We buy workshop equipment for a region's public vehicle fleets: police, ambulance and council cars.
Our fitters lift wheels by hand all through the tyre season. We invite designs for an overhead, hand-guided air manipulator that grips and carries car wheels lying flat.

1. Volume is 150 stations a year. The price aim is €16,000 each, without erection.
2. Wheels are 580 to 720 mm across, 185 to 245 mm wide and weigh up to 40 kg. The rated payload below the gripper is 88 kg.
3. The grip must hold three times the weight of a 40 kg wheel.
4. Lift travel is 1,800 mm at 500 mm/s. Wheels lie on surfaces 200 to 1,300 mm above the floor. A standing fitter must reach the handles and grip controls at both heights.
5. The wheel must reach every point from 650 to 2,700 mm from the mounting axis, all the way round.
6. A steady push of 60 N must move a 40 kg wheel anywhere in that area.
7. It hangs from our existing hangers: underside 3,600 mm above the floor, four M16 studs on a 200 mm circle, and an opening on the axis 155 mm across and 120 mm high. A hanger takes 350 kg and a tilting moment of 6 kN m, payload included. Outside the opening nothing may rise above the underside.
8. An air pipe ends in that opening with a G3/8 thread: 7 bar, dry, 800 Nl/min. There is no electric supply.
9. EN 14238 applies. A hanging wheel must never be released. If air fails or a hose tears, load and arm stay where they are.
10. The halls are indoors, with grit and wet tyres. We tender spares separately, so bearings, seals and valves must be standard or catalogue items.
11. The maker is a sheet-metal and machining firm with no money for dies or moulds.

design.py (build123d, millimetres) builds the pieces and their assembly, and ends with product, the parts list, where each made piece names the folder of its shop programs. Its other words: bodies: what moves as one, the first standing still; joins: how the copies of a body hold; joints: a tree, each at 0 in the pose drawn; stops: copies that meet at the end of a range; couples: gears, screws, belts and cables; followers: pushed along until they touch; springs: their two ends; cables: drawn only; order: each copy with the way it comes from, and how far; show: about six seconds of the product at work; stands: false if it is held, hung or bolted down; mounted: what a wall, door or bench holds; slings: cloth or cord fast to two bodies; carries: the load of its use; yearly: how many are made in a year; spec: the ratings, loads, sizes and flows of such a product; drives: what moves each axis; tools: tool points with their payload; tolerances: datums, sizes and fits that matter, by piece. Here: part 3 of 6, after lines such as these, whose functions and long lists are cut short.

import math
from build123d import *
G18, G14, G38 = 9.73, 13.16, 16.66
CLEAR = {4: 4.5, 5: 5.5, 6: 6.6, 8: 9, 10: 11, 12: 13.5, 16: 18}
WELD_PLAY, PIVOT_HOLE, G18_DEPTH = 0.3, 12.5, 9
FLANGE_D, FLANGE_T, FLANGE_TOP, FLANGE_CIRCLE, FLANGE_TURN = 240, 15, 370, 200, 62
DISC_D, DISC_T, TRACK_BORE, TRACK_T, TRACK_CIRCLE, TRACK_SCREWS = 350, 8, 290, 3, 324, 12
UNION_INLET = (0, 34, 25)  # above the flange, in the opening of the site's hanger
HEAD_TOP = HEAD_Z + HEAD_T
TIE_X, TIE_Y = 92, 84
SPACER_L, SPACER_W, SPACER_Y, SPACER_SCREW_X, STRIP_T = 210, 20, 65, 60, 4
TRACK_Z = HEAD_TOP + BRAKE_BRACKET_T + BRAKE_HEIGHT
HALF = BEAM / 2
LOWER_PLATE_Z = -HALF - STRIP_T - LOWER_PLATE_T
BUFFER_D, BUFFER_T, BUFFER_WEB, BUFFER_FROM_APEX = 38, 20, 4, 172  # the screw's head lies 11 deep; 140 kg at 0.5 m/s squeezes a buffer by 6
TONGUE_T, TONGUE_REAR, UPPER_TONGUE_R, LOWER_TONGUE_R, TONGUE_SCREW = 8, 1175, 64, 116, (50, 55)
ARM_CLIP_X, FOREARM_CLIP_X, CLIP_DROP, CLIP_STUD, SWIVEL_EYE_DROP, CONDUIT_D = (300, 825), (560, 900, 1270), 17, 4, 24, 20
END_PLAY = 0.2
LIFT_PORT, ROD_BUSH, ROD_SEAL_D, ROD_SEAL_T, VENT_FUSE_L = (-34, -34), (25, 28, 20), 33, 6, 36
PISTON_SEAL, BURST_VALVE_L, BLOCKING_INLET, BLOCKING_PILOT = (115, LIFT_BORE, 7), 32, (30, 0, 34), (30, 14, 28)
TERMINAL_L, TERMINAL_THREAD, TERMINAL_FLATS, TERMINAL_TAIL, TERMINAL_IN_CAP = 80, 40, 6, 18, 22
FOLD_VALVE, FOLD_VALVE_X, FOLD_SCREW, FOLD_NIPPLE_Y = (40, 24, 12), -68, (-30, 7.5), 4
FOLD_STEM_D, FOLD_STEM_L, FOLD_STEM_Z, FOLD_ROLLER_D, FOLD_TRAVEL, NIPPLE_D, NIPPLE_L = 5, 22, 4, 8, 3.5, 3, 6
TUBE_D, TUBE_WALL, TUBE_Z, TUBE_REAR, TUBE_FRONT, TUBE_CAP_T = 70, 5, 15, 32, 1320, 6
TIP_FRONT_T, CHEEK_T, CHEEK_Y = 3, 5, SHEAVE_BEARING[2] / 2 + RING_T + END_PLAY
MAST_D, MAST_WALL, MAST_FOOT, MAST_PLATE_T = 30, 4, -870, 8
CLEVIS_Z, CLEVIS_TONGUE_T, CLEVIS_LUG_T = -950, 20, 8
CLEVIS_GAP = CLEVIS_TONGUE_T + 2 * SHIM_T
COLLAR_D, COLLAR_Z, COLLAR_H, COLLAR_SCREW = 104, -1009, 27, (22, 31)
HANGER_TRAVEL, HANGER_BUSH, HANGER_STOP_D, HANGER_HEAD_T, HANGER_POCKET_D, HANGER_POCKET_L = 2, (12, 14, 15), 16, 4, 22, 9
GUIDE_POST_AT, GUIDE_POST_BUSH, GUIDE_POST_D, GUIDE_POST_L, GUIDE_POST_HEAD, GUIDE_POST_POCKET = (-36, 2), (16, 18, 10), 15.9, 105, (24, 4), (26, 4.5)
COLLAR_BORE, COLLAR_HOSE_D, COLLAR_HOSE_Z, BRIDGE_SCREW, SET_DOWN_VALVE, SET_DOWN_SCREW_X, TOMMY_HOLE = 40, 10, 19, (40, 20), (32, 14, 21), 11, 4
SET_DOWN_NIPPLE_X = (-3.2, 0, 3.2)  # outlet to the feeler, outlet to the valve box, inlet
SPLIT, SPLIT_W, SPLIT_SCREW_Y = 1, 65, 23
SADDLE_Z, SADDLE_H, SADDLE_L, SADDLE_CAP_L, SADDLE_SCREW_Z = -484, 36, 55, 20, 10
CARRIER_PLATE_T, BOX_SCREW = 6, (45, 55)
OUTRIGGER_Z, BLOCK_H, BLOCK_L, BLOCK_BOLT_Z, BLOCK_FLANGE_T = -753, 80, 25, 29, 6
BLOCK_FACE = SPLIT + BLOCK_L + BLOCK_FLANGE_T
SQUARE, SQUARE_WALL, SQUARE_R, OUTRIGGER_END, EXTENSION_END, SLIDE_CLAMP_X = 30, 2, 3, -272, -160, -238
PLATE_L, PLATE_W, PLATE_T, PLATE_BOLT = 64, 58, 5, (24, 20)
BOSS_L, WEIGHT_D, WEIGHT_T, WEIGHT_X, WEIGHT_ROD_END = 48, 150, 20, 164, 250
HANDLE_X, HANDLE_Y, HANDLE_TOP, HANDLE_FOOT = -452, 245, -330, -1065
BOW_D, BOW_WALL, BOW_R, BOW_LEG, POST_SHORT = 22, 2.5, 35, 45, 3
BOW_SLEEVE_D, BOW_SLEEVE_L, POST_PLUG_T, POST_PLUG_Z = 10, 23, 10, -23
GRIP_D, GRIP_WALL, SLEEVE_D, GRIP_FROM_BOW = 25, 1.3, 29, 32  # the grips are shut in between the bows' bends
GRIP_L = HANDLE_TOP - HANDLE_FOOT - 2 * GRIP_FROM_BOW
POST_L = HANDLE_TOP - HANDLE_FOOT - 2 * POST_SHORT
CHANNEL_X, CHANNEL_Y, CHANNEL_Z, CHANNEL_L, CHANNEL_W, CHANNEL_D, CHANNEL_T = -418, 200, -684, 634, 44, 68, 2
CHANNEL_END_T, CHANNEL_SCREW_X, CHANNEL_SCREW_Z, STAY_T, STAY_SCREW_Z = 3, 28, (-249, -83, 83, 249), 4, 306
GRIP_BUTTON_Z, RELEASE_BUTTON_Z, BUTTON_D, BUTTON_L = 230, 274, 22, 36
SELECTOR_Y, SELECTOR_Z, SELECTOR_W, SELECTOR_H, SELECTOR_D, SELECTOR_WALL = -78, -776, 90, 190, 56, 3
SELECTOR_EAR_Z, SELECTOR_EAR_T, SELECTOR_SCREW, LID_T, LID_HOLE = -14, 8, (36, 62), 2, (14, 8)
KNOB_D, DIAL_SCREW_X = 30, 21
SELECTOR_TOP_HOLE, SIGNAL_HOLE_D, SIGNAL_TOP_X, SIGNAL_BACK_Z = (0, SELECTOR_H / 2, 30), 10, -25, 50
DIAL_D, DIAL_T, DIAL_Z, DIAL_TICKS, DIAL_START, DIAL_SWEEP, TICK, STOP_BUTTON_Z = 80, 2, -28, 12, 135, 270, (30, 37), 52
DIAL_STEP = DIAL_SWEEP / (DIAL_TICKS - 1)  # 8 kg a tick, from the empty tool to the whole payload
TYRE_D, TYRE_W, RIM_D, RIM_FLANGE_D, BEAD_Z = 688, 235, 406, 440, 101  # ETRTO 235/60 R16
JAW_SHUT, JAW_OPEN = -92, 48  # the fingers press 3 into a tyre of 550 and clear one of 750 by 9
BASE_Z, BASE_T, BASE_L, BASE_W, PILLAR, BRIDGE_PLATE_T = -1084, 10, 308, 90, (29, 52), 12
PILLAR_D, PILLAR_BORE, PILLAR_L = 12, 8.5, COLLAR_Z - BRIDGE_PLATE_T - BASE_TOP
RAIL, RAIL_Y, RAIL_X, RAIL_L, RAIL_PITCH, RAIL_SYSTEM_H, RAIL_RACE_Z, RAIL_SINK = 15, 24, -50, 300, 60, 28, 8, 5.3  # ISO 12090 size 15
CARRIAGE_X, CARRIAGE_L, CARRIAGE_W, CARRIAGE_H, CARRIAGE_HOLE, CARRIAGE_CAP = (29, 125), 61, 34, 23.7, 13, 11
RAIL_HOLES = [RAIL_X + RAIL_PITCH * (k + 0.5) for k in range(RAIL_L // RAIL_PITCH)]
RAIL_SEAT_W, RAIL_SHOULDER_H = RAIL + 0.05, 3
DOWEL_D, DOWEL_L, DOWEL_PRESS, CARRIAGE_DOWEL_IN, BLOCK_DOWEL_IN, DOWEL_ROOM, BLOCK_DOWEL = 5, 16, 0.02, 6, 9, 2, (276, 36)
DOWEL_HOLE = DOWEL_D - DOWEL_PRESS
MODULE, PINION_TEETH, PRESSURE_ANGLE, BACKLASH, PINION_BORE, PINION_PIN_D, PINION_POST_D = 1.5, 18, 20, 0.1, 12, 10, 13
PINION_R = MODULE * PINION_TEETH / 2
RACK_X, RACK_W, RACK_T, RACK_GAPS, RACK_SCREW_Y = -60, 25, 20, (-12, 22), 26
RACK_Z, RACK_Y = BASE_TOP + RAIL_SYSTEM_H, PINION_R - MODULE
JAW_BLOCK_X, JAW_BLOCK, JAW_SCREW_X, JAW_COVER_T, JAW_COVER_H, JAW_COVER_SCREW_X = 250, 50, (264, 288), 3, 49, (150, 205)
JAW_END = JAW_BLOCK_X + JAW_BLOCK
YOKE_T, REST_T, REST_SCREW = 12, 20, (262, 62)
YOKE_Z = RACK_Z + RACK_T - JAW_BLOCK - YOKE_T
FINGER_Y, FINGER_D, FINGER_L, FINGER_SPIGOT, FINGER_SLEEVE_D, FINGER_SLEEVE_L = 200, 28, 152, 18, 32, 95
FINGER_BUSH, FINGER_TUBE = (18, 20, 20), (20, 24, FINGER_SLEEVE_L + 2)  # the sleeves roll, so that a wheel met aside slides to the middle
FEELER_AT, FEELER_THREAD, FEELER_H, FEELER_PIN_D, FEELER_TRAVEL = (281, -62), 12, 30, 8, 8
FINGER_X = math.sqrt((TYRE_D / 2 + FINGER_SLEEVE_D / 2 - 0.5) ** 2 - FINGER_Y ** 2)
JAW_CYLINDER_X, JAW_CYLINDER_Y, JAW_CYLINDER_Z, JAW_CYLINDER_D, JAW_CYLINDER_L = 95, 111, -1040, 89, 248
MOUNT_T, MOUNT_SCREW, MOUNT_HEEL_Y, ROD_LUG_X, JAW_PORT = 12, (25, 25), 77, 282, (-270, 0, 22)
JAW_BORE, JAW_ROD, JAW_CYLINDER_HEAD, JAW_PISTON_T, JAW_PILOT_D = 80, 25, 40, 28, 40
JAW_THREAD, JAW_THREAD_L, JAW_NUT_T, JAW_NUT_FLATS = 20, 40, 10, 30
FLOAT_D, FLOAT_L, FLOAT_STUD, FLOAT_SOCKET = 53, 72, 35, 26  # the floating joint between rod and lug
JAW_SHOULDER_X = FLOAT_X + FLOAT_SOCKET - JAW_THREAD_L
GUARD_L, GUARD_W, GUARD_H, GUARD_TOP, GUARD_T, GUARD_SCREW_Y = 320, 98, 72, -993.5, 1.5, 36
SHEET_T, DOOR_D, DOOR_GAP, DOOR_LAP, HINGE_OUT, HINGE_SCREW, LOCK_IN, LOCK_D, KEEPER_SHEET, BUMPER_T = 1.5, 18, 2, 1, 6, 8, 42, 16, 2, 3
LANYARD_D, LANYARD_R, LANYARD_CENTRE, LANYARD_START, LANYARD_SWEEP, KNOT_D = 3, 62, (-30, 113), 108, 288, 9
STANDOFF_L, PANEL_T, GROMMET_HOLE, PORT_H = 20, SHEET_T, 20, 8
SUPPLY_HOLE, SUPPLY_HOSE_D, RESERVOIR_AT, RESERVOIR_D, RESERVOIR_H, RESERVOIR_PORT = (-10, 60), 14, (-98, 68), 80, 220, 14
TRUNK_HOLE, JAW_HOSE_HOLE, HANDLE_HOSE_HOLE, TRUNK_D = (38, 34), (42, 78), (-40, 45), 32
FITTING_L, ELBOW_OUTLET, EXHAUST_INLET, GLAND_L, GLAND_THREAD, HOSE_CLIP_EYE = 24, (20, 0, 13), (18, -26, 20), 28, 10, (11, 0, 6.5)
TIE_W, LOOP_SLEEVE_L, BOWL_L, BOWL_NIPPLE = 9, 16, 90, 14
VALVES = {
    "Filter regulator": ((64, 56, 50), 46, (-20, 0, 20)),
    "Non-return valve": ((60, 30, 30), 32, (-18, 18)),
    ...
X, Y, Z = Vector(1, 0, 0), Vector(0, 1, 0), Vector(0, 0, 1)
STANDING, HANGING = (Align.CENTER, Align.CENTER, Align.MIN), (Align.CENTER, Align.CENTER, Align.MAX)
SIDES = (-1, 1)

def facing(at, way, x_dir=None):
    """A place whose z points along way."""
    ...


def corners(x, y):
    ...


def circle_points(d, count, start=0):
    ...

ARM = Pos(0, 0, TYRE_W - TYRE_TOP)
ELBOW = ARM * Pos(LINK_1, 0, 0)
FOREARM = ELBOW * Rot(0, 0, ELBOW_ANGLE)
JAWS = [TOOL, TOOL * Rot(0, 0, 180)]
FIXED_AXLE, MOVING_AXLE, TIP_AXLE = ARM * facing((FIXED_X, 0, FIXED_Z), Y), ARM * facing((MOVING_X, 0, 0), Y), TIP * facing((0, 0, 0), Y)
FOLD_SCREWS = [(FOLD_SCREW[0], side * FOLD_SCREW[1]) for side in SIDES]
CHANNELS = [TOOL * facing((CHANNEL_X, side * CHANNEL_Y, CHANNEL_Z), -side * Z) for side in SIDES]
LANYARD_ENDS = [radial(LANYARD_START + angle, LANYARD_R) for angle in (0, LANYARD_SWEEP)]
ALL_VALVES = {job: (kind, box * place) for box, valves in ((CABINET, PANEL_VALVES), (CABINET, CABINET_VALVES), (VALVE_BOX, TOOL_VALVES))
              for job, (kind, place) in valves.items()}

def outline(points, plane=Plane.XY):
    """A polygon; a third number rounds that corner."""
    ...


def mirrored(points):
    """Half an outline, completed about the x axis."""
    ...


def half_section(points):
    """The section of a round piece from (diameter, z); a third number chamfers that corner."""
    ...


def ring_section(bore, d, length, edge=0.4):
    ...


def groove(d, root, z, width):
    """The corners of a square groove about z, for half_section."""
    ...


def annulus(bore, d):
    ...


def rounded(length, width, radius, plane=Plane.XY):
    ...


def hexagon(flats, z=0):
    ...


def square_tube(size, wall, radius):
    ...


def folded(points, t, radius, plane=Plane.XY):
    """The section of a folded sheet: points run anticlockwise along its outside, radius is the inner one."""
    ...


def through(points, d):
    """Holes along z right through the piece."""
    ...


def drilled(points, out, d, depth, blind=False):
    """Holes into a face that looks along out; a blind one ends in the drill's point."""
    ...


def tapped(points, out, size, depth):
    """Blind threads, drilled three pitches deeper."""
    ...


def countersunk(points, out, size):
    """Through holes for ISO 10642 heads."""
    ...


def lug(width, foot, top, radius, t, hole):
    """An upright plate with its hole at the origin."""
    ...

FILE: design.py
def clamp_half(length, height):
    """Adds half of a split block round the mast."""
    with Locations((SPLIT + length / 2, 0, 0)):
        Box(length, SPLIT_W, height)
    through([(0, 0)], MAST_D)


def make_box_saddle():
    with BuildPart() as piece:
        clamp_half(SADDLE_L, SADDLE_H)
        tapped([(SPLIT, y, z) for y, z in corners(SPLIT_SCREW_Y, SADDLE_SCREW_Z)], -X, 6, 11)
    return piece.part


def make_saddle_cap():
    with BuildPart() as piece:
        clamp_half(SADDLE_CAP_L, SADDLE_H)
        drilled([(SPLIT, y, z) for y, z in corners(SPLIT_SCREW_Y, SADDLE_SCREW_Z)], -X, CLEAR[6], SADDLE_CAP_L)
    return piece.part


def make_box_carrier():
    x, y = BOX_SCREW
    with BuildPart() as piece:
        extrude(outline(mirrored([(-x - 12, -y - 14, 4), (12 - x, -y - 14, 4), (12 - x, -26, 5), (x - 12, -26, 5), (x - 12, -y - 14, 4), (x + 12, -y - 14, 4)])), CARRIER_PLATE_T)
        through(corners(x, y), 6)
    return piece.part


# ---------------------------------------------------------------- Outrigger and handles
def make_outrigger_clamp():
    with BuildPart() as piece:
        clamp_half(BLOCK_L, BLOCK_H)
        drilled([(SPLIT, y, z) for y, z in corners(SPLIT_SCREW_Y, BLOCK_BOLT_Z)], -X, CLEAR[8], BLOCK_L)
    return piece.part


def make_outrigger_flange():
    with BuildPart() as piece:
        extrude(rounded(SPLIT_W, BLOCK_H, 5), BLOCK_FLANGE_T)
        through([(0, 0), *corners(SPLIT_SCREW_Y, BLOCK_BOLT_Z)], CLEAR[8])
    return piece.part


def make_weight_flange():
    with BuildPart() as piece:
        extrude(rounded(SPLIT_W, BLOCK_H, 5), BLOCK_FLANGE_T)
        through(corners(SPLIT_SCREW_Y, BLOCK_BOLT_Z), CLEAR[8])
    return piece.part


def make_outrigger():
    with BuildPart() as piece:
        extrude(square_tube(SQUARE, SQUARE_WALL, SQUARE_R), -BLOCK_FACE - OUTRIGGER_END)
    return piece.part


def make_extension():
    with BuildPart() as piece:
        extrude(square_tube(SQUARE, SQUARE_WALL, SQUARE_R), EXTENSION_END - HANDLE_X - SQUARE / 2 - PLATE_T)
    return piece.part


def make_clamp_plate():
    with BuildPart() as piece:
        extrude(rounded(PLATE_L, PLATE_W, 4), PLATE_T)
        through(corners(*PLATE_BOLT), CLEAR[6])
    return piece.part


def make_weight_boss():
    with BuildPart() as piece:
        revolve(half_section([(0, 0), (34, 0, 0.5), (34, BOSS_L - 14), (24, BOSS_L), (0, BOSS_L)]), Axis.Z)
        tapped([(0, 0, BOSS_L)], Z, 12, 24)
    return piece.part


def make_counterweight():
    with BuildPart() as piece:
        revolve(half_section([(PIVOT_HOLE, 0), (WEIGHT_D, 0, 2), (WEIGHT_D, WEIGHT_T, 2), (PIVOT_HOLE, WEIGHT_T)]), Axis.Z)
    return piece.part


def make_handle_post():
    """Lies along x; the saddles in its ends keep the bows from turning."""
    with BuildPart() as piece:
        extrude(square_tube(SQUARE, SQUARE_WALL, SQUARE_R), POST_L)
        through([(-POST_SHORT, 0), (POST_L + POST_SHORT, 0)], BOW_D)
    return piece.part


def make_handle_bow():
    drop = BOW_R + BOW_LEG
    with BuildPart() as piece:
        with BuildLine(Plane.YZ) as path:
            FilletPolyline((-HANDLE_Y, -drop), (-HANDLE_Y, 0), (HANDLE_Y, 0), (HANDLE_Y, -drop), radius=BOW_R)
        sweep(Pos(0, -HANDLE_Y, -drop) * annulus(BOW_D - 2 * BOW_WALL, BOW_D), path.line)
        through([(0, 0)], BOW_SLEEVE_D + 0.2)
    return piece.part


def make_bow_sleeve():
    """Welded through the bow, so that its screw doesn't crush the tube."""
    with BuildPart() as piece:
        extrude(annulus(BOW_SLEEVE_D - 3, BOW_SLEEVE_D), BOW_SLEEVE_L / 2, both=True)
    return piece.part


def make_post_plug():
    """Welded in below the saddle, into which the screw draws the bow."""
    size = SQUARE - 2 * SQUARE_WALL - WELD_PLAY
    with BuildPart() as piece:
        extrude(rounded(size, size, 2), POST_PLUG_T)
        through([(0, 0)], 6)
    return piece.part


def make_grip_tube():
    with BuildPart() as piece:
        extrude(annulus(GRIP_D - 2 * GRIP_WALL, GRIP_D), GRIP_L)
    return piece.part


def make_grip_sleeve():
    with BuildPart() as piece:
        extrude(annulus(GRIP_D, SLEEVE_D), GRIP_L)
    return piece.part


def stay(reach):
    """An angle from a bow to a button channel, in the bow's frame."""
    back = CHANNEL_X - HANDLE_X
    with BuildPart() as piece:
        extrude(folded([(back, -reach - 9), (back, STAY_T / 2), (BOW_D / 2, STAY_T / 2)], STAY_T, STAY_T, Plane.XZ), 10, both=True)
        drilled([(back, 0, -reach)], X, CLEAR[6], STAY_T)
    return piece.part


def make_upper_stay():
    return stay(HANDLE_TOP - CHANNEL_Z - STAY_SCREW_Z)


def make_lower_stay():
    return stay(CHANNEL_Z - STAY_SCREW_Z - HANDLE_FOOT)


def make_button_channel():
    """x = 0 is the face with the buttons; weld nuts on the short flange take the cover's screws."""
    side = CHANNEL_W / 2
    with BuildPart() as piece:
        extrude(folded([(CHANNEL_D, side), (0, side), (0, -side), (CHANNEL_SCREW_X + 8, -side)], CHANNEL_T, CHANNEL_T), CHANNEL_L / 2, both=True)
        drilled([(0, 0, z) for z in (-RELEASE_BUTTON_Z, -GRIP_BUTTON_Z, 0, GRIP_BUTTON_Z, RELEASE_BUTTON_Z)], -X, BUTTON_D + 0.5, CHANNEL_T)  # IEC 60947-5-1
        drilled([(0, 0, end * STAY_SCREW_Z) for end in SIDES], -X, CLEAR[5], CHANNEL_T)
        drilled([(CHANNEL_SCREW_X, -side, z) for z in CHANNEL_SCREW_Z], -Y, CLEAR[4], CHANNEL_T)
    return piece.part


def make_channel_cover():
    outer, vent_pitch = -CHANNEL_W / 2 - SHEET_T, 20
    with BuildPart() as piece:
        extrude(folded([(10, outer), (CHANNEL_D, outer), (CHANNEL_D, CHANNEL_W / 2 - CHANNEL_T - 0.5)], SHEET_T, SHEET_T), CHANNEL_L / 2 - 0.5, both=True)
        drilled([(CHANNEL_SCREW_X, outer, z) for z in CHANNEL_SCREW_Z], -Y, CLEAR[4], SHEET_T)
        drilled([(18, outer, k * vent_pitch) for k in range(-15, 16)], -Y, 4, SHEET_T)
        drilled([(CHANNEL_D, 0, SIGNAL_BACK_Z)], X, SIGNAL_HOLE_D, SHEET_T)
    return piece.part


def make_channel_foot():
    with BuildPart() as piece:
        extrude(rounded(CHANNEL_D, CHANNEL_W + 2 * SHEET_T, 3), CHANNEL_END_T)
    return piece.part


def make_channel_top():
    with BuildPart() as piece:
        extrude(rounded(CHANNEL_D, CHANNEL_W + 2 * SHEET_T, 3), CHANNEL_END_T)
        through([(0, 0)], CONDUIT_D + 0.5)
        through([(SIGNAL_TOP_X, 0)], SIGNAL_HOLE_D)
    return piece.part


def selector_outline(inset=0):
    x, y, cut = SELECTOR_W / 2 - inset, SELECTOR_H / 2 - inset, 20 - 0.6 * inset
    return outline(mirrored([(-x, cut - y, 6), (cut - x, -y, 6), (x - cut, -y, 6), (x, cut - y, 6)]))


def make_selector_housing():
    """z = 0 is the face with the dial; the ear lies on the handle post."""
    with BuildPart() as piece:
        extrude(selector_outline(), SELECTOR_D)
        extrude(Pos(-SELECTOR_Y - 5, SELECTOR_EAR_Z) * rounded(PLATE_W + 10, PLATE_L, 4), SELECTOR_EAR_T)
        with BuildSketch(Plane.XY.offset(SELECTOR_WALL)):
            add(selector_outline(SELECTOR_WALL))
            with Locations(*corners(SELECTOR_W / 2, SELECTOR_SCREW[1])):
                SlotCenterToCenter(SELECTOR_W - 2 * SELECTOR_SCREW[0], 10, mode=Mode.SUBTRACT)
        extrude(amount=SELECTOR_D, mode=Mode.SUBTRACT)
        drilled([(x, y, SELECTOR_D) for x, y in corners(*SELECTOR_SCREW)], Z, 2.8, 14)
        drilled([SELECTOR_TOP_HOLE], Y, CONDUIT_D + 0.5, SELECTOR_WALL)
        through([(0, DIAL_Z)], KNOB_D + 0.5)
        through([(side * DIAL_SCREW_X, DIAL_Z) for side in SIDES], CLEAR[4])
        through([(0, STOP_BUTTON_Z)], BUTTON_D + 0.5)
        through([(y - SELECTOR_Y, x + SELECTOR_EAR_Z) for x, y in corners(*PLATE_BOLT)], CLEAR[6])
    return piece.part


def make_selector_lid():
    with BuildPart() as piece:
        extrude(selector_outline(), LID_T)
        through(corners(*SELECTOR_SCREW), 4)
        through([LID_HOLE], TRUNK_D + 0.5)
    return piece.part


def make_dial():
    with BuildPart() as piece:
        extrude(annulus(KNOB_D + 0.5, DIAL_D), -DIAL_T)
        through([(side * DIAL_SCREW_X, 0) for side in SIDES], CLEAR[4])
        with PolarLocations(sum(TICK) / 2, DIAL_TICKS, DIAL_START, DIAL_TICKS * DIAL_STEP):
            Box(TICK[1] - TICK[0], 0.2, 0.3, align=HANGING, mode=Mode.SUBTRACT)
    return piece.part


# ---------------------------------------------------------------- Gripper
def make_gripper_base():
    """The cylinder mount's foot stands in a slot and is welded on both faces."""
    x, y, ear_x, ear_y = BASE_L / 2, BASE_W / 2, PILLAR[0] + 10, PILLAR[1] + 9
    shelf, mount = JAW_CYLINDER_Y + GUARD_W / 2, JAW_CYLINDER_X + MOUNT_T
    heel, slot = JAW_CYLINDER_X - WELD_PLAY, JAW_CYLINDER_Y - JAW_CYLINDER_D / 2
    with BuildPart() as piece:
        extrude(outline([(-x, -y, 4), (-ear_x, -y, 4), (-ear_x, -ear_y, 6), (ear_x, -ear_y, 6), (ear_x, -y, 4), (x, -y, 4), (x, y, 4),
                         (mount + 20, shelf, 6), (mount, shelf), (mount, slot), (heel, slot), (heel, MOUNT_HEEL_Y), (-ear_x, ear_y, 6), (-x, y, 4)]), BASE_T)
        through([(0, 0), *corners(*PILLAR)], 8)
        through([GUIDE_POST_AT], GUIDE_POST_BUSH[1])
        through([(side * (at + i), side * (RAIL_Y + j)) for side in SIDES for at in CARRIAGE_X for i, j in corners(CARRIAGE_HOLE, CARRIAGE_HOLE)], CLEAR[4])
        through([(side * at, side * RAIL_Y) for side in SIDES for at in CARRIAGE_X], DOWEL_HOLE)
    return piece.part


def make_gripper_bridge():
    x, y, waist_x, waist_y = PILLAR[0] + 11, PILLAR[1] + 9, BRIDGE_SCREW[0] + 10, BRIDGE_SCREW[1] + 6
    with BuildPart() as piece:
        extrude(outline(mirrored([(-waist_x, -waist_y, 9), (-x, -y, 9), (x, -y, 9), (waist_x, -waist_y, 9)])), BRIDGE_PLATE_T)
        through([GUIDE_POST_AT], GUIDE_POST_BUSH[1])
        through(corners(*PILLAR), CLEAR[8])
        through(corners(*COLLAR_SCREW), HANGER_POCKET_D + 1)
        countersunk(corners(*BRIDGE_SCREW), -Z, 6)
        through([(side * SET_DOWN_SCREW_X, 0) for side in SIDES], 4)
        through([(0, 0)], PINION_PIN_D)
    return piece.part


def make_pillar():
    with BuildPart() as piece:
        revolve(half_section([(PILLAR_BORE, 0), (PILLAR_D, 0, 0.3), (PILLAR_D, PILLAR_L, 0.3), (PILLAR_BORE, PILLAR_L)]), Axis.Z)
    return piece.part


def make_pinion_pin():
    d, top = PINION_PIN_D - 0.09, PILLAR_L + BRIDGE_PLATE_T - 2
    with BuildPart() as piece:
        revolve(half_section([(0, -BASE_T - 2), (8, -BASE_T - 2, 0.8), (8, -2), (6.3, -2), (6.3, 0), (PINION_POST_D, 0), (PINION_POST_D, RAIL_SYSTEM_H), (d, RAIL_SYSTEM_H),
                              (d, top, 0.8), (0, top)]), Axis.Z)
        drilled([(0, PINION_POST_D / 2, RAIL_SYSTEM_H / 2)], Y, TOMMY_HOLE, PINION_POST_D)  # for the bar that screws it in
    return piece.part


def make_pinion():
    """Runs between the two racks, so that the jaws stay concentric."""
    pressure = math.radians(PRESSURE_ANGLE)
    base, root, tip = PINION_R * math.cos(pressure), PINION_R - 1.25 * MODULE, PINION_R + MODULE
    involute = lambda angle: math.tan(angle) - angle
    half = lambda r: (math.pi * MODULE / 2 - BACKLASH) / (2 * PINION_R) + involute(pressure) - involute(math.acos(min(base / r, 1)))
    flank = lambda r, side: (r * math.cos(half(r)), side * r * math.sin(half(r)))
    with BuildPart() as piece:
        with BuildSketch(mode=Mode.PRIVATE) as tooth:
            with BuildLine():
                for side in SIDES:
                    Spline(*[flank(base + (tip - base) * k / 5, side) for k in range(6)])
                Polyline(flank(base, -1), flank(root - 1, -1), flank(root - 1, 1), flank(base, 1))
                ThreePointArc(flank(tip, -1), (tip, 0), flank(tip, 1))
            make_face()
        with BuildSketch():
            Circle(root)
            with PolarLocations(0, PINION_TEETH):
                add(tooth.sketch)
        extrude(amount=RACK_T)
        through([(0, 0)], PINION_BORE)
    return piece.part


def make_jaw_rack():
    slope, root = math.tan(math.radians(PRESSURE_ANGLE)), PINION_R + 1.25 * MODULE
    half = lambda y: math.pi * MODULE / 4 + BACKLASH / 2 + (PINION_R - y) * slope
    gap = outline([(-half(RACK_Y), RACK_Y), (half(RACK_Y), RACK_Y), (half(root), root), (-half(root), root)])
    with BuildPart() as piece:
        with BuildSketch(Plane.XY.offset(-RAIL_SHOULDER_H)):
            with Locations((RACK_X, RACK_Y)):
                Rectangle(JAW_END - RACK_X, RACK_W, align=Align.MIN)
            with Locations(*[(k * math.pi * MODULE, 0) for k in range(RACK_GAPS[0], RACK_GAPS[1] + 1)]):
                add(gap, mode=Mode.SUBTRACT)
        extrude(amount=RAIL_SHOULDER_H + RACK_T)
        with Locations((RACK_X, RAIL_Y)):
            Box(JAW_END - RACK_X, RAIL_SEAT_W, RAIL_SHOULDER_H, align=(Align.MIN, Align.CENTER, Align.MAX), mode=Mode.SUBTRACT)
        tapped([(x, RAIL_Y) for x in RAIL_HOLES], -Z, 4, 8)
        tapped([(x, RACK_SCREW_Y, RACK_T) for x in JAW_COVER_SCREW_X], Z, 5, 11)
        through([(x, RACK_SCREW_Y) for x in JAW_SCREW_X], CLEAR[8])
    return piece.part


def make_jaw_cover():
    """z = 0 on the rack; its skirt ends at the jaw block."""
    outer = BASE_W / 2
    with BuildPart() as piece:
        extrude(folded([(outer, JAW_COVER_T - JAW_COVER_H), (outer, JAW_COVER_T), (RACK_Y + 4, JAW_COVER_T)], JAW_COVER_T, JAW_COVER_T + 1, Plane.YZ.offset(RACK_X)),
                JAW_END - RACK_X, dir=X)
        with Locations((JAW_BLOCK_X - 1, RACK_Y + RACK_W - 1, JAW_COVER_T)):
            Box(JAW_BLOCK + 1, outer, JAW_COVER_H, align=(Align.MIN, Align.MIN, Align.MAX), mode=Mode.SUBTRACT)
        through([(x, RACK_SCREW_Y) for x in JAW_COVER_SCREW_X], CLEAR[5])
        through([(x, RACK_SCREW_Y) for x in JAW_SCREW_X], CLEAR[8])
    return piece.part


def make_jaw_block():
    with BuildPart() as piece:
        Box(JAW_BLOCK, BASE_W, JAW_BLOCK, align=(Align.MIN, Align.CENTER, Align.MAX))
        with Locations((0, RACK_Y + RACK_W / 2, 0)):
            Box(JAW_BLOCK, RACK_W + END_PLAY, RACK_T + RAIL_SHOULDER_H, align=(Align.MIN, Align.CENTER, Align.MAX), mode=Mode.SUBTRACT)
        through([(x - JAW_BLOCK_X, side * RACK_SCREW_Y) for x in JAW_SCREW_X for side in SIDES], CLEAR[8])
        drilled([(BLOCK_DOWEL[0] - JAW_BLOCK_X, side * BLOCK_DOWEL[1], -JAW_BLOCK) for side in SIDES], -Z, DOWEL_HOLE, BLOCK_DOWEL_IN + DOWEL_ROOM, blind=True)
    return piece.part

def make_jaw_yoke():
    """x = 0 on the mast's axis."""
    boss = 20
    with BuildPart() as piece:
        extrude(outline(mirrored([(JAW_BLOCK_X - 2, -80, 60), (FINGER_X - boss + 4, -FINGER_Y - boss, 16), (FINGER_X + boss + 4, -FINGER_Y - boss, 16),
                                  (JAW_END + 5, -80, 60)])), YOKE_T)
        through([(FINGER_X, side * FINGER_Y) for side in SIDES], FINGER_SPIGOT + WELD_PLAY)
        through([(x, side * RACK_SCREW_Y) for x in JAW_SCREW_X for side in SIDES], 8)
        through([(BLOCK_DOWEL[0], side * BLOCK_DOWEL[1]) for side in SIDES], DOWEL_HOLE)
        through([(REST_SCREW[0], side * REST_SCREW[1]) for side in SIDES], 6)
        through([FEELER_AT], FEELER_THREAD)
    return piece.part


def make_finger():
    stem, step = FINGER_BUSH[0] - 0.1, FINGER_TUBE[2] + 0.5 - FINGER_L
    with BuildPart() as piece:
        revolve(half_section([(0, -FINGER_L), (stem, -FINGER_L, 1), (stem, step), (FINGER_D, step), (FINGER_D, 0), (FINGER_SPIGOT, 0),
                              (FINGER_SPIGOT, YOKE_T, 1), (0, YOKE_T)]), Axis.Z)
        tapped([(0, 0, -FINGER_L)], -Z, 8, 16)
    return piece.part


def make_finger_tube():
    """The core of a soft sleeve, with a bush in each end; its end faces are greased."""
    with BuildPart() as piece:
        revolve(ring_section(*FINGER_TUBE, 0.3), Axis.Z)
    return piece.part


def make_finger_sleeve():
    ribs = [corner for z in range(12, FINGER_SLEEVE_L - 6, 12) for corner in groove(FINGER_SLEEVE_D, FINGER_SLEEVE_D - 2, z, 2)]
    with BuildPart() as piece:
        revolve(half_section([(FINGER_TUBE[1], 0), (FINGER_SLEEVE_D, 0, 1.5), *ribs, (FINGER_SLEEVE_D, FINGER_SLEEVE_L, 1), (FINGER_TUBE[1], FINGER_SLEEVE_L)]), Axis.Z)
    return piece.part


def make_sidewall_rest():
    with BuildPart() as piece:
        extrude(Pos(-14, 0) * rounded(84, 170, 24), REST_T)
        countersunk([(0, side * REST_SCREW[1]) for side in SIDES], -Z, 6)
        through([(FEELER_AT[0] - REST_SCREW[0], FEELER_AT[1])], FEELER_PIN_D + 1)
    return piece.part


def make_cylinder_mount():
    foot, top, half = BASE_Z - JAW_CYLINDER_Z, GUARD_TOP - GUARD_T - JAW_CYLINDER_Z, JAW_CYLINDER_D / 2
    with BuildPart() as piece:
        extrude(outline([(-half, foot), (half, foot), (half, top, 3), (-half, top, 3)]), MOUNT_T)
        through([(0, 0)], JAW_PILOT_D + 0.3)
        through(corners(*MOUNT_SCREW), CLEAR[10])  # the nose of a round-body cylinder of 80 bore: four M10 on a square of 50
        tapped([(side * GUARD_SCREW_Y, top, MOUNT_T / 2) for side in SIDES], Y, 5, 10)
    return piece.part


def make_rod_lug():
    return lug(50, JAW_CYLINDER_Z - YOKE_Z - YOKE_T, 22, 20, MOUNT_T, JAW_THREAD + 1)


def make_cylinder_guard():
    side, drop = GUARD_W / 2, -GUARD_H
    with BuildPart() as piece:
        extrude(folded([(side, drop), (side, 0), (-side, 0), (-side, drop)], GUARD_T, GUARD_T, Plane.YZ), GUARD_L / 2, both=True)
        through([(JAW_CYLINDER_X + MOUNT_T / 2, y * GUARD_SCREW_Y) for y in SIDES], CLEAR[5])
    return piece.part


# ---------------------------------------------------------------- Bought parts
CAP_HEAD = {4: (7, 3), 5: (8.5, 4), 6: (10, 5), 8: (13, 6), 10: (16, 8)}
BUTTON_HEAD = {3.5: (7, 2.6, 2), 4: (7.6, 2.2, 2.5), 5: (9.5, 2.75, 3), 6: (10.5, 3.3, 4), 8: (14, 4.4, 5), 10: (17.5, 5.5, 6)}
HEX_HEAD = {5: (8, 3.5, 4.7), 6: (10, 4, 5.2), 8: (13, 5.3, 6.8), 10: (16, 6.4, 8.4), 12: (18, 7.5, 10.8), 16: (24, 10, 14.8)}


def make_cap_screw(size, length):
    head, key = CAP_HEAD[size]
    with BuildPart() as piece:
        revolve(half_section([(0, -length), (size, -length, 0.5), (size, 0), (head, 0), (head, size, size / 10), (0, size)]), Axis.Z)
        extrude(hexagon(key, size), -0.55 * size, mode=Mode.SUBTRACT)
    return piece.part


def make_button_screw(size, length):
    head, high, key = BUTTON_HEAD[size]
    with BuildPart() as piece:
        revolve(half_section([(0, -length), (size, -length, 0.5), (size, 0), (head, 0), (head, 0.2 * high), (0.8 * head, 0.65 * high), (0.45 * head, high), (0, high)]), Axis.Z)
        extrude(hexagon(key, high), -0.6 * high, mode=Mode.SUBTRACT)
    return piece.part


def make_countersunk_screw(size, length):
    with BuildPart() as piece:
        revolve(half_section([(0, -length), (size, -length, 0.5), (size, -0.62 * size), (2.24 * size, 0), (0, 0)]), Axis.Z)
        extrude(hexagon(BUTTON_HEAD[size][2]), -0.44 * size, mode=Mode.SUBTRACT)
    return piece.part


def make_bolt(size, length):
    with BuildPart() as piece:
        extrude(hexagon(HEX_HEAD[size][0]), HEX_HEAD[size][1])
        Cylinder(size / 2, length, align=HANGING)
    return piece.part


def make_stud(size, length, key=0):
    with BuildPart() as piece:
        Cylinder(size / 2, length, align=HANGING)
        if key:
            extrude(hexagon(key), -length / 2, mode=Mode.SUBTRACT)
    return piece.part


def make_nut(size, flats=None, height=None, insert=0):
    flats, height = flats or HEX_HEAD[size][0], height or HEX_HEAD[size][2]
    with BuildPart() as piece:
        extrude(hexagon(flats), height)
        if insert:
            Cylinder(0.44 * flats, height + insert, align=STANDING)
        through([(0, 0)], size)
    return piece.part


def make_ring(bore, d, length):
    """A washer, a seal, or one ring of a bearing."""
    with BuildPart() as piece:
        extrude(annulus(bore, d), length)
    return piece.part


def make_slotted_nut(bore, d, length):
    with BuildPart() as piece:
        revolve(half_section([(bore, 0), (d, 0, 1), (d, length, 1), (bore, length)]), Axis.Z)
        with PolarLocations(d / 2, 4):
            Box(5, 5, length, align=STANDING, mode=Mode.SUBTRACT)
    return piece.part


def make_o_ring(bore, cord):
    with BuildPart() as piece:
        Torus((bore + cord) / 2, cord / 2)
    return piece.part


def make_union_stem():
    with BuildPart() as piece:
        Cylinder(G38 / 2, 10, align=HANGING)
        extrude(hexagon(22), 7)
        Cylinder(8, 18, align=STANDING)
        through([(0, 0)], 10)
    return piece.part


def make_union_body():
    with BuildPart() as piece:
        revolve(half_section([(16.1, 8), (34, 8, 1), (34, 38, 2), (0, 38), (0, 32), (16.1, 32)]), Axis.Z)
        with Locations(facing((0, 12, 25), Y)):
            Cylinder(11.5, 22, align=STANDING)
        drilled([UNION_INLET], Y, G38, 12)  # air inlet, ISO 228 G3/8
        drilled([UNION_INLET], Y, 10, 34)
    return piece.part


def make_straight_fitting():
    with BuildPart() as piece:
        Cylinder(G14 / 2, 9, align=HANGING)
        extrude(hexagon(17), 12)
        Cylinder(8, FITTING_L, align=STANDING)
        through([(0, 0)], 8)
    return piece.part


def make_burst_valve():
    with BuildPart() as piece:
        Cylinder(G14 / 2, 9, align=HANGING)
        extrude(hexagon(19), BURST_VALVE_L)
        drilled([(0, 0, BURST_VALVE_L)], Z, G14, 11)
        through([(0, 0)], 8)
    return piece.part


def make_vent_fuse():
    with BuildPart() as piece:
        Cylinder(G38 / 2, 10, align=HANGING)
        extrude(hexagon(22), VENT_FUSE_L)
        through([(0, 0)], 11)
    return piece.part


def make_blocking_valve():
    """A banjo; the sockets on its arm take the lift tube and the pilot."""
    with BuildPart() as piece:
        Cylinder(G14 / 2, 9, align=HANGING)
        Cylinder(11, 23, align=STANDING)
        extrude(hexagon(17, 23), 5)
        with Locations((20, 0, 13)):
            Box(40, 18, 18)
        with Locations((*BLOCKING_INLET[:2], 6)):
            Cylinder(8, BLOCKING_INLET[2] - 6, align=STANDING)
        with Locations((*BLOCKING_PILOT[:2], 6)):
            Cylinder(5.5, BLOCKING_PILOT[2] - 6, align=STANDING)
        drilled([(0, 0, -9)], -Z, 8, 26)
        drilled([BLOCKING_INLET], Z, 8, 25)
        drilled([(BLOCKING_INLET[0], 0, 13)], X, 7, BLOCKING_INLET[0])
    return piece.part


def make_piston_seal():
    """Its lips open toward z = 0, the air's side."""
    root, bore, width = PISTON_SEAL
    with BuildPart() as piece:
        revolve(half_section([(root, 0), (root + 3, 0), (root + 3.5, 4), (bore - 3.5, 4), (bore - 2, 0), (bore + 0.6, 0), (bore - 0.6, width), (root, width)]), Axis.Z)
    return piece.part


def make_fold_valve():
    """x = 0 on the face that its stem leaves; its two nipples point along -x."""
    length = FOLD_VALVE[0]
    with BuildPart() as piece:
        Box(*FOLD_VALVE, align=(Align.MAX, Align.CENTER, Align.MIN))
        with Locations(*[facing((-length, side * FOLD_NIPPLE_Y, FOLD_STEM_Z), -X) for side in SIDES]):
            Cylinder(NIPPLE_D / 2, NIPPLE_L, align=STANDING)
        drilled([(0, 0, FOLD_STEM_Z)], X, FOLD_STEM_D + 0.1, FOLD_STEM_L)
        through(FOLD_SCREWS, CLEAR[4])
    return piece.part


def make_fold_roller():
    """Its origin lies on the roller's axis and the stem's."""
    with BuildPart() as piece:
        Cylinder(FOLD_ROLLER_D / 2, FOLD_VALVE[2] - FOLD_STEM_Z, align=STANDING)
        with Locations(facing((-FOLD_STEM_L, 0, 0), X)):
            Cylinder(FOLD_STEM_D / 2, FOLD_STEM_L + FOLD_STEM_D / 2, align=STANDING)
    return piece.part


def make_set_down_valve():
    """Its nipples point along y."""
    length, width, height = SET_DOWN_VALVE
    with BuildPart() as piece:
        extrude(rounded(length, width, 2), height)
        with Locations(*[facing((x, width / 2, COLLAR_HOSE_Z), Y) for x in SET_DOWN_NIPPLE_X]):
            Cylinder(NIPPLE_D / 2, NIPPLE_L, align=STANDING)
        drilled([(0, 0, height)], Z, 5.1, 11)
        through([(side * SET_DOWN_SCREW_X, 0) for side in SIDES], CLEAR[4])
    return piece.part


def make_feeler_valve():
    with BuildPart() as piece:
        Cylinder(FEELER_THREAD / 2, YOKE_T - 1, align=HANGING)
        extrude(hexagon(17), FEELER_H)
        drilled([(0, 0, -YOKE_T)], -Z, FEELER_PIN_D + 0.1, YOKE_T + 15)
    return piece.part


def make_feeler_pin():
    with BuildPart() as piece:
        with Locations((0, 0, 15)):
            Cylinder(FEELER_PIN_D / 2, 15 + YOKE_T + REST_T, align=HANGING)
        fillet(piece.edges().sort_by(Axis.Z)[0], 3.5)
    return piece.part


def make_elbow_fitting():
    """Its outlet points along x."""
    with BuildPart() as piece:
        Cylinder(G18 / 2, 7, align=HANGING)
        extrude(hexagon(13), 5)
        Cylinder(6, ELBOW_OUTLET[2] + 7, align=STANDING)
        with Locations(facing(ELBOW_OUTLET, X)):
            Cylinder(6.5, ELBOW_OUTLET[0], align=HANGING)
        drilled([(0, 0, -7)], -Z, 5.5, ELBOW_OUTLET[2] + 10)
        drilled([ELBOW_OUTLET], X, 5, ELBOW_OUTLET[0])
    return piece.part


def make_exhaust_valve():
    x, y, z = EXHAUST_INLET
    with BuildPart() as piece:
        Cylinder(G18 / 2, 7, align=HANGING)
        extrude(hexagon(13), z - 10)
        with Locations((0, y / 2 - 2, z)):
            Box(20, 22 - y, 20)
        with Locations(facing(EXHAUST_INLET, X)):
            Cylinder(5.5, x, align=HANGING)
        with Locations((0, y, z)):
            Cylinder(6, 20, align=STANDING)
        drilled([(0, 0, -7)], -Z, 5, z + 7)
    return piece.part


def make_gland(size):
    with BuildPart() as piece:
        Cylinder(size / 2, GLAND_THREAD, align=HANGING)
        extrude(hexagon(size + 7), 6)
        revolve(half_section([(0, 6), (size + 6, 6), (size + 6, GLAND_L - 8), (size + 9, GLAND_L - 8), (size + 9, GLAND_L, 2), (0, GLAND_L)]), Axis.Z)
        through([(0, 0)], size - 4)
    return piece.part


def make_grommet(hole, lip):
    bore, rim = SUPPLY_HOSE_D + 0.5, hole + 2 * lip
    with BuildPart() as piece:
        revolve(half_section([(bore, -SHEET_T - 2), (hole - 1, -SHEET_T - 2), (hole + 2, -SHEET_T), (hole, -SHEET_T), (hole, 0), (rim, 0), (rim, 2, 1), (bore, 2)]), Axis.Z)
    return piece.part


def make_conduit_clip(bore=CONDUIT_D + 2):
    """An eye on a stud; the conduit runs along x."""
    with BuildPart() as piece:
        Cylinder(CLIP_STUD / 2, CLIP_STUD, align=STANDING)
        extrude(hexagon(10), -5)
        extrude(Pos(0, 0, -CLIP_DROP) * (Plane.YZ * annulus(bore, CONDUIT_D + 7)), 3.5, both=True)
    return piece.part


def make_swivel_eye_stud():
    with BuildPart() as piece:
        Cylinder(3, 6, align=STANDING)
        extrude(hexagon(10), -4)
        revolve(half_section([(0, -4), (5, -4), (5, -8), (7, -8), (7, -10), (0, -10)]), Axis.Z)
    return piece.part


def make_swivel_eye():
    with BuildPart() as piece:
        revolve(half_section([(5.1, -4.1), (11, -4.1), (11, -12.5), (0, -12.5), (0, -10.1), (7.1, -10.1), (7.1, -7.9), (5.1, -7.9)]), Axis.Z)
        extrude(Pos(0, 0, -SWIVEL_EYE_DROP) * (Plane.YZ * annulus(CONDUIT_D + 2, CONDUIT_D + 7)), 3.5, both=True)
    return piece.part


def make_hose_clip():
    """A P-clip under a cover screw; the hose runs along y."""
    with BuildPart() as piece:
        extrude(Pos(3, 0) * rounded(18, 10, 2), 1)
        extrude(Pos(*HOSE_CLIP_EYE) * (Plane.XZ * annulus(10.4, 12.4)), 4, both=True)
        through([(0, 0)], CLEAR[4])
    return piece.part


def make_buffer():
    with BuildPart() as piece:
        revolve(half_section([(CLEAR[6], 0), (BUFFER_D, 0), (BUFFER_D, BUFFER_T, 1), (19, BUFFER_T), (19, BUFFER_WEB), (CLEAR[6], BUFFER_WEB)]), Axis.Z)
    return piece.part


def make_rope_terminal():
    with BuildPart() as piece:
        revolve(half_section([(0, 0), (8, 0, 0.6), (8, TERMINAL_THREAD), (7.4, TERMINAL_THREAD + 1), (7.4, TERMINAL_L, 1), (0, TERMINAL_L)]), Axis.Z)
        with Locations(*[(side * (TERMINAL_FLATS / 2 + 1), 0, TERMINAL_THREAD + 8) for side in SIDES]):
            Box(2, 8, 8, mode=Mode.SUBTRACT)
    return piece.part


def hinge_leaf(side, seat, hand):
    """Half of a lift-off hinge: the pin lies along y, the leaf on a wall at x = -seat."""
    with BuildPart() as piece:
        with Locations((-seat, 0, side * HINGE_SCREW)):
            Box(seat, 30, 13, align=(Align.MIN, Align.CENTER, Align.CENTER))
        Cylinder(3.9, 30, rotation=(90, 0, 0), mode=Mode.SUBTRACT)
        with Locations((0, hand * side * 7.5, 0)):
            Cylinder(3.6, 14.9, rotation=(90, 0, 0))
            with Locations((-1.5, 0, side * 3)):
                Box(3, 14.9, 6)
        drilled([(-seat, 0, side * HINGE_SCREW)], -X, 4, seat)
    return piece.part


def make_box_leaf(hand):
    return hinge_leaf(-1, HINGE_OUT, hand)


def make_door_leaf(hand):
    return hinge_leaf(1, HINGE_OUT - DOOR_LAP, hand)


def make_door_lanyard():
    """Stops the cabinet's door before its hinges do, and keeps it from falling; it lies in a loop under the roof, knotted on both sides of each hole."""
    high = 2 * KNOT_D / 3
    with BuildPart() as knots:
        revolve(half_section([(0, -SHEET_T - high), (KNOT_D, -SHEET_T - high, 2), *groove(KNOT_D, LANYARD_D, -SHEET_T / 2, SHEET_T), (KNOT_D, high, 1), (0, high)]), Axis.Z)
    with BuildPart() as piece:
        with BuildSketch(Plane.XZ.rotated((0, 0, LANYARD_START))):
            with Locations((LANYARD_R, KNOT_D / 3)):
                Circle(LANYARD_D / 2)
        revolve(axis=Axis.Z, revolution_arc=LANYARD_SWEEP)
        with Locations(*LANYARD_ENDS):
            add(knots.part)
    return piece.part


def make_lock_housing():
    with BuildPart() as piece:
        revolve(half_section([(10, -4), (24, -4), (24, 0), (LOCK_D, 0), (LOCK_D, 8), (10, 8)]), Axis.Z)
    return piece.part


def make_lock_cam():
    under = -BUMPER_T - KEEPER_SHEET
    with BuildPart() as piece:
        extrude(Pos(-12, 0, under) * rounded(40, 16, 5), -3)
        with Locations((0, 0, under)):
            Cylinder(4.95, 13.2, align=STANDING)
        with Locations((0, 0, 8.2)):
            Box(14, 4, 14, align=STANDING)
    return piece.part


def make_push_button(cap=((22, 8), (22, 12, 1.5), (0, 12))):
    with BuildPart() as piece:
        revolve(half_section([(0, -BUTTON_L), (18, -BUTTON_L, 1), (18, -14), (BUTTON_D, -14), (BUTTON_D, 0), (29, 0), (29, 8, 1.5), *cap]), Axis.Z)
    return piece.part


def make_stop_button():
    return make_push_button(((20, 8), (20, 13), (40, 13), (40, 21, 3), (0, 23)))


def make_load_regulator():
    """z = 0 on the dial; its neck passes through the selector's face."""
    back = -DIAL_T - SELECTOR_WALL
    with BuildPart() as piece:
        extrude(rounded(54, 44, 5, Plane.XY.offset(back)), -34)
        extrude(Pos(0, 0, back) * annulus(10, KNOB_D), 9 - back)
        drilled([(side * DIAL_SCREW_X, 0, back) for side in SIDES], Z, 4, 9)
    return piece.part


def make_regulator_knob():
    with BuildPart() as piece:
        revolve(half_section([(0, -4), (9.9, -4), (9.9, 9.2), (KNOB_D, 9.2), (KNOB_D, 16), (KNOB_D - 6, 46, 2), (0, 46)]), Axis.Z)
        with Locations((0, 4.2 - KNOB_D / 2, 16)):
            Box(2, 8, 28, align=STANDING)
    return piece.part


def valve_body(kind):
    """Adds a valve's block with its push-in ports on top and two M5 threads below."""
    (length, width, height), screws, ports = VALVES[kind]
    extrude(rounded(length, width, 3), height)
    with Locations(*[(x, 0, height) for x in ports]):
        Cylinder(6, PORT_H, align=STANDING)
    drilled([(side * screws / 2, 0) for side in SIDES], -Z, 5, 10)


def make_valve(kind):
    with BuildPart() as piece:
        valve_body(kind)
    return piece.part


def make_regulator(kind, bowl=0):
    """With a setting knob above, a gauge, and a filter bowl below."""
    length, width, height = VALVES[kind][0]
    with BuildPart() as piece:
        valve_body(kind)
        with Locations(facing((0, width / 2, height / 2), Y)):
            Cylinder(18, 18, align=STANDING)
            Cylinder(14, 42, align=STANDING)
        with Locations(facing((length / 2, 0, height / 2), X) if bowl else Pos(0, 6, height)):
            Cylinder(20 if bowl else 12, 16, align=STANDING)
        if bowl:
            with Locations(facing((0, -width / 2, height / 2), -Y)):
                Cylinder(21, bowl, align=STANDING)
                Cylinder(6, bowl + BOWL_NIPPLE, align=STANDING)
    return piece.part


def make_reservoir():
    with BuildPart() as piece:
        Cylinder(RESERVOIR_D / 2, RESERVOIR_H, align=STANDING)
        fillet(piece.edges().filter_by(GeomType.CIRCLE), 14)
        with Locations(*[(0, side * RESERVOIR_PORT, RESERVOIR_H) for side in SIDES]):
            Cylinder(7, PORT_H, align=STANDING)
        drilled([(0, 0)], -Z, G14, 12)
    return piece.part


def make_drain_cock():
    with BuildPart() as piece:
        Cylinder(G14 / 2, 11, align=HANGING)
        extrude(hexagon(19), 7)
        Cylinder(5, 26, align=STANDING)
        with Locations((0, 0, 16)):
            Box(34, 4, 7)
    return piece.part


def make_rail():
    """Hangs under its rack."""
    with BuildPart() as piece:
        with Locations((RAIL_X + RAIL_L / 2, 0, 0)):
            Box(RAIL_L, RAIL, RAIL, align=HANGING)
            chamfer(piece.edges().filter_by(Axis.X).group_by(Axis.Z)[-1], 0.5)
            with Locations(*[(0, side * RAIL / 2, -RAIL_RACE_Z) for side in SIDES]):
                Box(RAIL_L, 4, 4, mode=Mode.SUBTRACT)
        with Locations(*[facing((x, 0, -RAIL), -Z) for x in RAIL_HOLES]):
            CounterBoreHole(CLEAR[4] / 2, 3.75, RAIL_SINK)
    return piece.part


def make_carriage():
    with BuildPart() as piece:
        with BuildSketch(Plane.YZ):
            Rectangle(CARRIAGE_W, CARRIAGE_H, align=(Align.CENTER, Align.MIN))
            with Locations((0, RAIL_SYSTEM_H - RAIL / 2)):
                Rectangle(RAIL + 0.1, RAIL + 0.1, mode=Mode.SUBTRACT)
            with Locations(*[(side * RAIL / 2, RAIL_SYSTEM_H - RAIL_RACE_Z) for side in SIDES]):
                Rectangle(3.9, 3.9)
        extrude(amount=CARRIAGE_L / 2, both=True)
        with Locations(*corners(CARRIAGE_L / 2, CARRIAGE_W / 2)):  # the end caps and their wipers step in from the steel body
            Box(2 * CARRIAGE_CAP, 1.2, CARRIAGE_H, align=STANDING, mode=Mode.SUBTRACT)
            Box(5, 2.4, CARRIAGE_H, align=STANDING, mode=Mode.SUBTRACT)
        drilled(corners(CARRIAGE_HOLE, CARRIAGE_HOLE), -Z, 4, 5.5)
        drilled([(0, 0)], -Z, DOWEL_D, CARRIAGE_DOWEL_IN + DOWEL_ROOM, blind=True)
    return piece.part


def make_jaw_cylinder():
    """x = 0 on its front face; both ports and a piloted check valve sit at its rear."""
    with BuildPart() as piece:
        with Locations(facing((0, 0, 0), -X)):
            Cylinder(JAW_CYLINDER_D / 2, JAW_CYLINDER_L, align=STANDING)
            with Locations((0, 0, JAW_CYLINDER_HEAD)):
                Cylinder(JAW_BORE / 2, JAW_OPEN - JAW_SHUT + JAW_PISTON_T, align=STANDING, mode=Mode.SUBTRACT)
            with Locations((0, 0, JAW_CYLINDER_L)):
                Box(34, 28, 38, align=STANDING)
        with Locations(JAW_PORT):
            Cylinder(8, 10, align=HANGING)
        drilled([(0, 0, 0)], X, JAW_ROD + 0.1, JAW_CYLINDER_HEAD)
        extrude(Plane.YZ * annulus(JAW_ROD + 0.1, JAW_PILOT_D), 2)
        drilled([(0, y, z) for y, z in corners(*MOUNT_SCREW)], X, 10, 16)
    return piece.part


def make_jaw_piston():
    front, shoulder, d = -JAW_CYLINDER_HEAD - JAW_OPEN, JAW_SHOULDER_X, JAW_BORE - 0.1
    with BuildPart() as piece:
        revolve(half_section([(0, front - JAW_PISTON_T), (d, front - JAW_PISTON_T), (d, front), (JAW_ROD, front), (JAW_ROD, shoulder), (JAW_THREAD, shoulder),
                              (JAW_THREAD, shoulder + JAW_THREAD_L, 1), (0, shoulder + JAW_THREAD_L)]), Axis.Z)
    return piece.part


def make_floating_joint():
    """Its ball stud shifts by 2 and tilts by 5 degrees, so that the jaw's flex doesn't bend the rod; z = 0 on the lug. Drawn in one piece."""
    collar, neck, case_front, case_rear = -8, 22, -12, 20 - FLOAT_L
    with BuildPart() as piece:
        revolve(half_section([(0, case_rear), (FLOAT_D, case_rear, 2), (FLOAT_D, case_front, 2), (neck, case_front), (neck, collar), (JAW_THREAD, collar),
                              (JAW_THREAD, FLOAT_STUD, 1), (0, FLOAT_STUD)]), Axis.Z)
        extrude(hexagon(JAW_NUT_FLATS), collar)
        extrude(hexagon(JAW_NUT_FLATS, -FLOAT_L), FLOAT_L + case_rear)
        drilled([(0, 0, -FLOAT_L)], -Z, JAW_THREAD, FLOAT_SOCKET + 3)
    return piece.part


def make_dowel_pin():
    with BuildPart() as piece:
        revolve(half_section([(0, 0), (DOWEL_D, 0, 0.5), (DOWEL_D, DOWEL_L, 0.5), (0, DOWEL_L)]), Axis.Z)
    return piece.part


def make_tyre():
    r, bead, toe, half, shoulder_slots = TYRE_D / 2, RIM_D / 2, RIM_D / 2 - 4.5, TYRE_W / 2, 64
    with BuildPart() as piece:
        revolve(outline(mirrored([(r, 12 - half, 38), (bead + 88, -half, 90), (bead + 56, -half, 60), (bead + 18, -BEAD_Z), (toe, -BEAD_Z), (toe, 12 - BEAD_Z),
                                  (bead + 62, 9 - half, 60), (r - 14, 17 - half, 34)]), Plane.XZ), Axis.Z)
        for z in (-54, -19, 19, 54):
            extrude(Pos(0, 0, z) * annulus(TYRE_D - 14, TYRE_D + 2), 4, both=True, mode=Mode.SUBTRACT)
        with Locations(*[(0, 0, side * (half - 28)) for side in SIDES]):
            with PolarLocations(r, shoulder_slots, 1):
                Box(20, 4, 50, mode=Mode.SUBTRACT)
    return piece.part


def make_wheel_rim():
    lip = BEAD_Z + 8
    with BuildPart() as piece:
        revolve(half_section([(RIM_D - 10, -lip), (RIM_FLANGE_D, -lip), (RIM_FLANGE_D, -BEAD_Z), (RIM_D, -BEAD_Z), (RIM_D, BEAD_Z), (RIM_FLANGE_D, BEAD_Z),
                              (RIM_FLANGE_D, lip, 2), (RIM_D - 6, lip), (RIM_D - 30, lip - 10), (150, lip - 2), (64, lip - 12), (64, lip - 45), (150, lip - 45),
                              (190, lip - 26), (RIM_D - 10, lip - 30)]), Axis.Z)
        with BuildSketch():
            with PolarLocations(135, 5):
                Ellipse(52, 58)
        extrude(amount=lip, mode=Mode.SUBTRACT)
        through(circle_points(112, 5, 36), 15)
    return piece.part


# ---------------------------------------------------------------- Screws, nuts and washers
def inside(fittings):
    """Where the nuts of fittings sit, behind their walls."""
    return [place * facing((0, 0, -wall), -Z) for place, wall in fittings]


def valves_of(kind):
    return [place for its_kind, place in ALL_VALVES.values() if its_kind == kind]


CEILING_BOLTS = [ARM * facing((x, y, FLANGE_TOP - FLANGE_T), -Z) for x, y in circle_points(FLANGE_CIRCLE, 4, FLANGE_TURN)]
TIE_SEATS = [ARM * Pos(x, y, HEAD_TOP) for x, y in corners(TIE_X, TIE_Y)]
COVER_SEATS = [channel * facing((CHANNEL_SCREW_X, -CHANNEL_W / 2 - SHEET_T, z), -Y) for channel in CHANNELS for z in CHANNEL_SCREW_Z[::-1]]
HOSE_CLIPS = COVER_SEATS[:2]
CONDUIT_CLIPS = [*(ARM * Pos(x, 0, -HALF) for x in ARM_CLIP_X), *(FOREARM * Pos(x, 0, TUBE_Z - TUBE_D / 2) for x in FOREARM_CLIP_X)]
RACK_SEATS = [jaw * Pos(x, RACK_SCREW_Y, RACK_Z + RACK_T + JAW_COVER_T) for jaw in JAWS for x in JAW_SCREW_X]
TONGUE_SEAT = ELBOW * facing((*TONGUE_SCREW, -HALF - TONGUE_T), -Z)
TIP_AXLE_END = TIP_AXLE * Pos(0, 0, CHEEK_Y + CHEEK_T)
CLEVIS_HALF = CLEVIS_GAP / 2 + CLEVIS_LUG_T
# Screws and rods are zinc-plated, and class 8.8 or better. A thread without a self-locking nut gets thread lock, the piston rod's too; plugs and fittings get thread sealant.
FASTENERS = {
    "Ceiling stud": ("ROD M16x60", [place * Pos(0, 0, 28) for place in CEILING_BOLTS]),
    "Ceiling washer": ("ISO7089 M16", CEILING_BOLTS),
    "Ceiling nut": ("ISO7040 M16", [place * Pos(0, 0, 3) for place in CEILING_BOLTS]),
    "Track screw": ("ISO10642 M4x10", [ARM * facing((x, y, TRACK_Z), -Z) for x, y in circle_points(TRACK_CIRCLE, TRACK_SCREWS)]),
    "Spacer screw": ("ISO10642 M8x40", [ARM * Pos(x, y, HEAD_TOP) for x, y in corners(SPACER_SCREW_X, SPACER_Y)]),
    "Tie bolt": ("ISO4017 M12x260", [ARM * facing((x, y, LOWER_PLATE_Z), -Z) for x, y in corners(TIE_X, TIE_Y)]),  # tightened to 55 N m, 23 kN
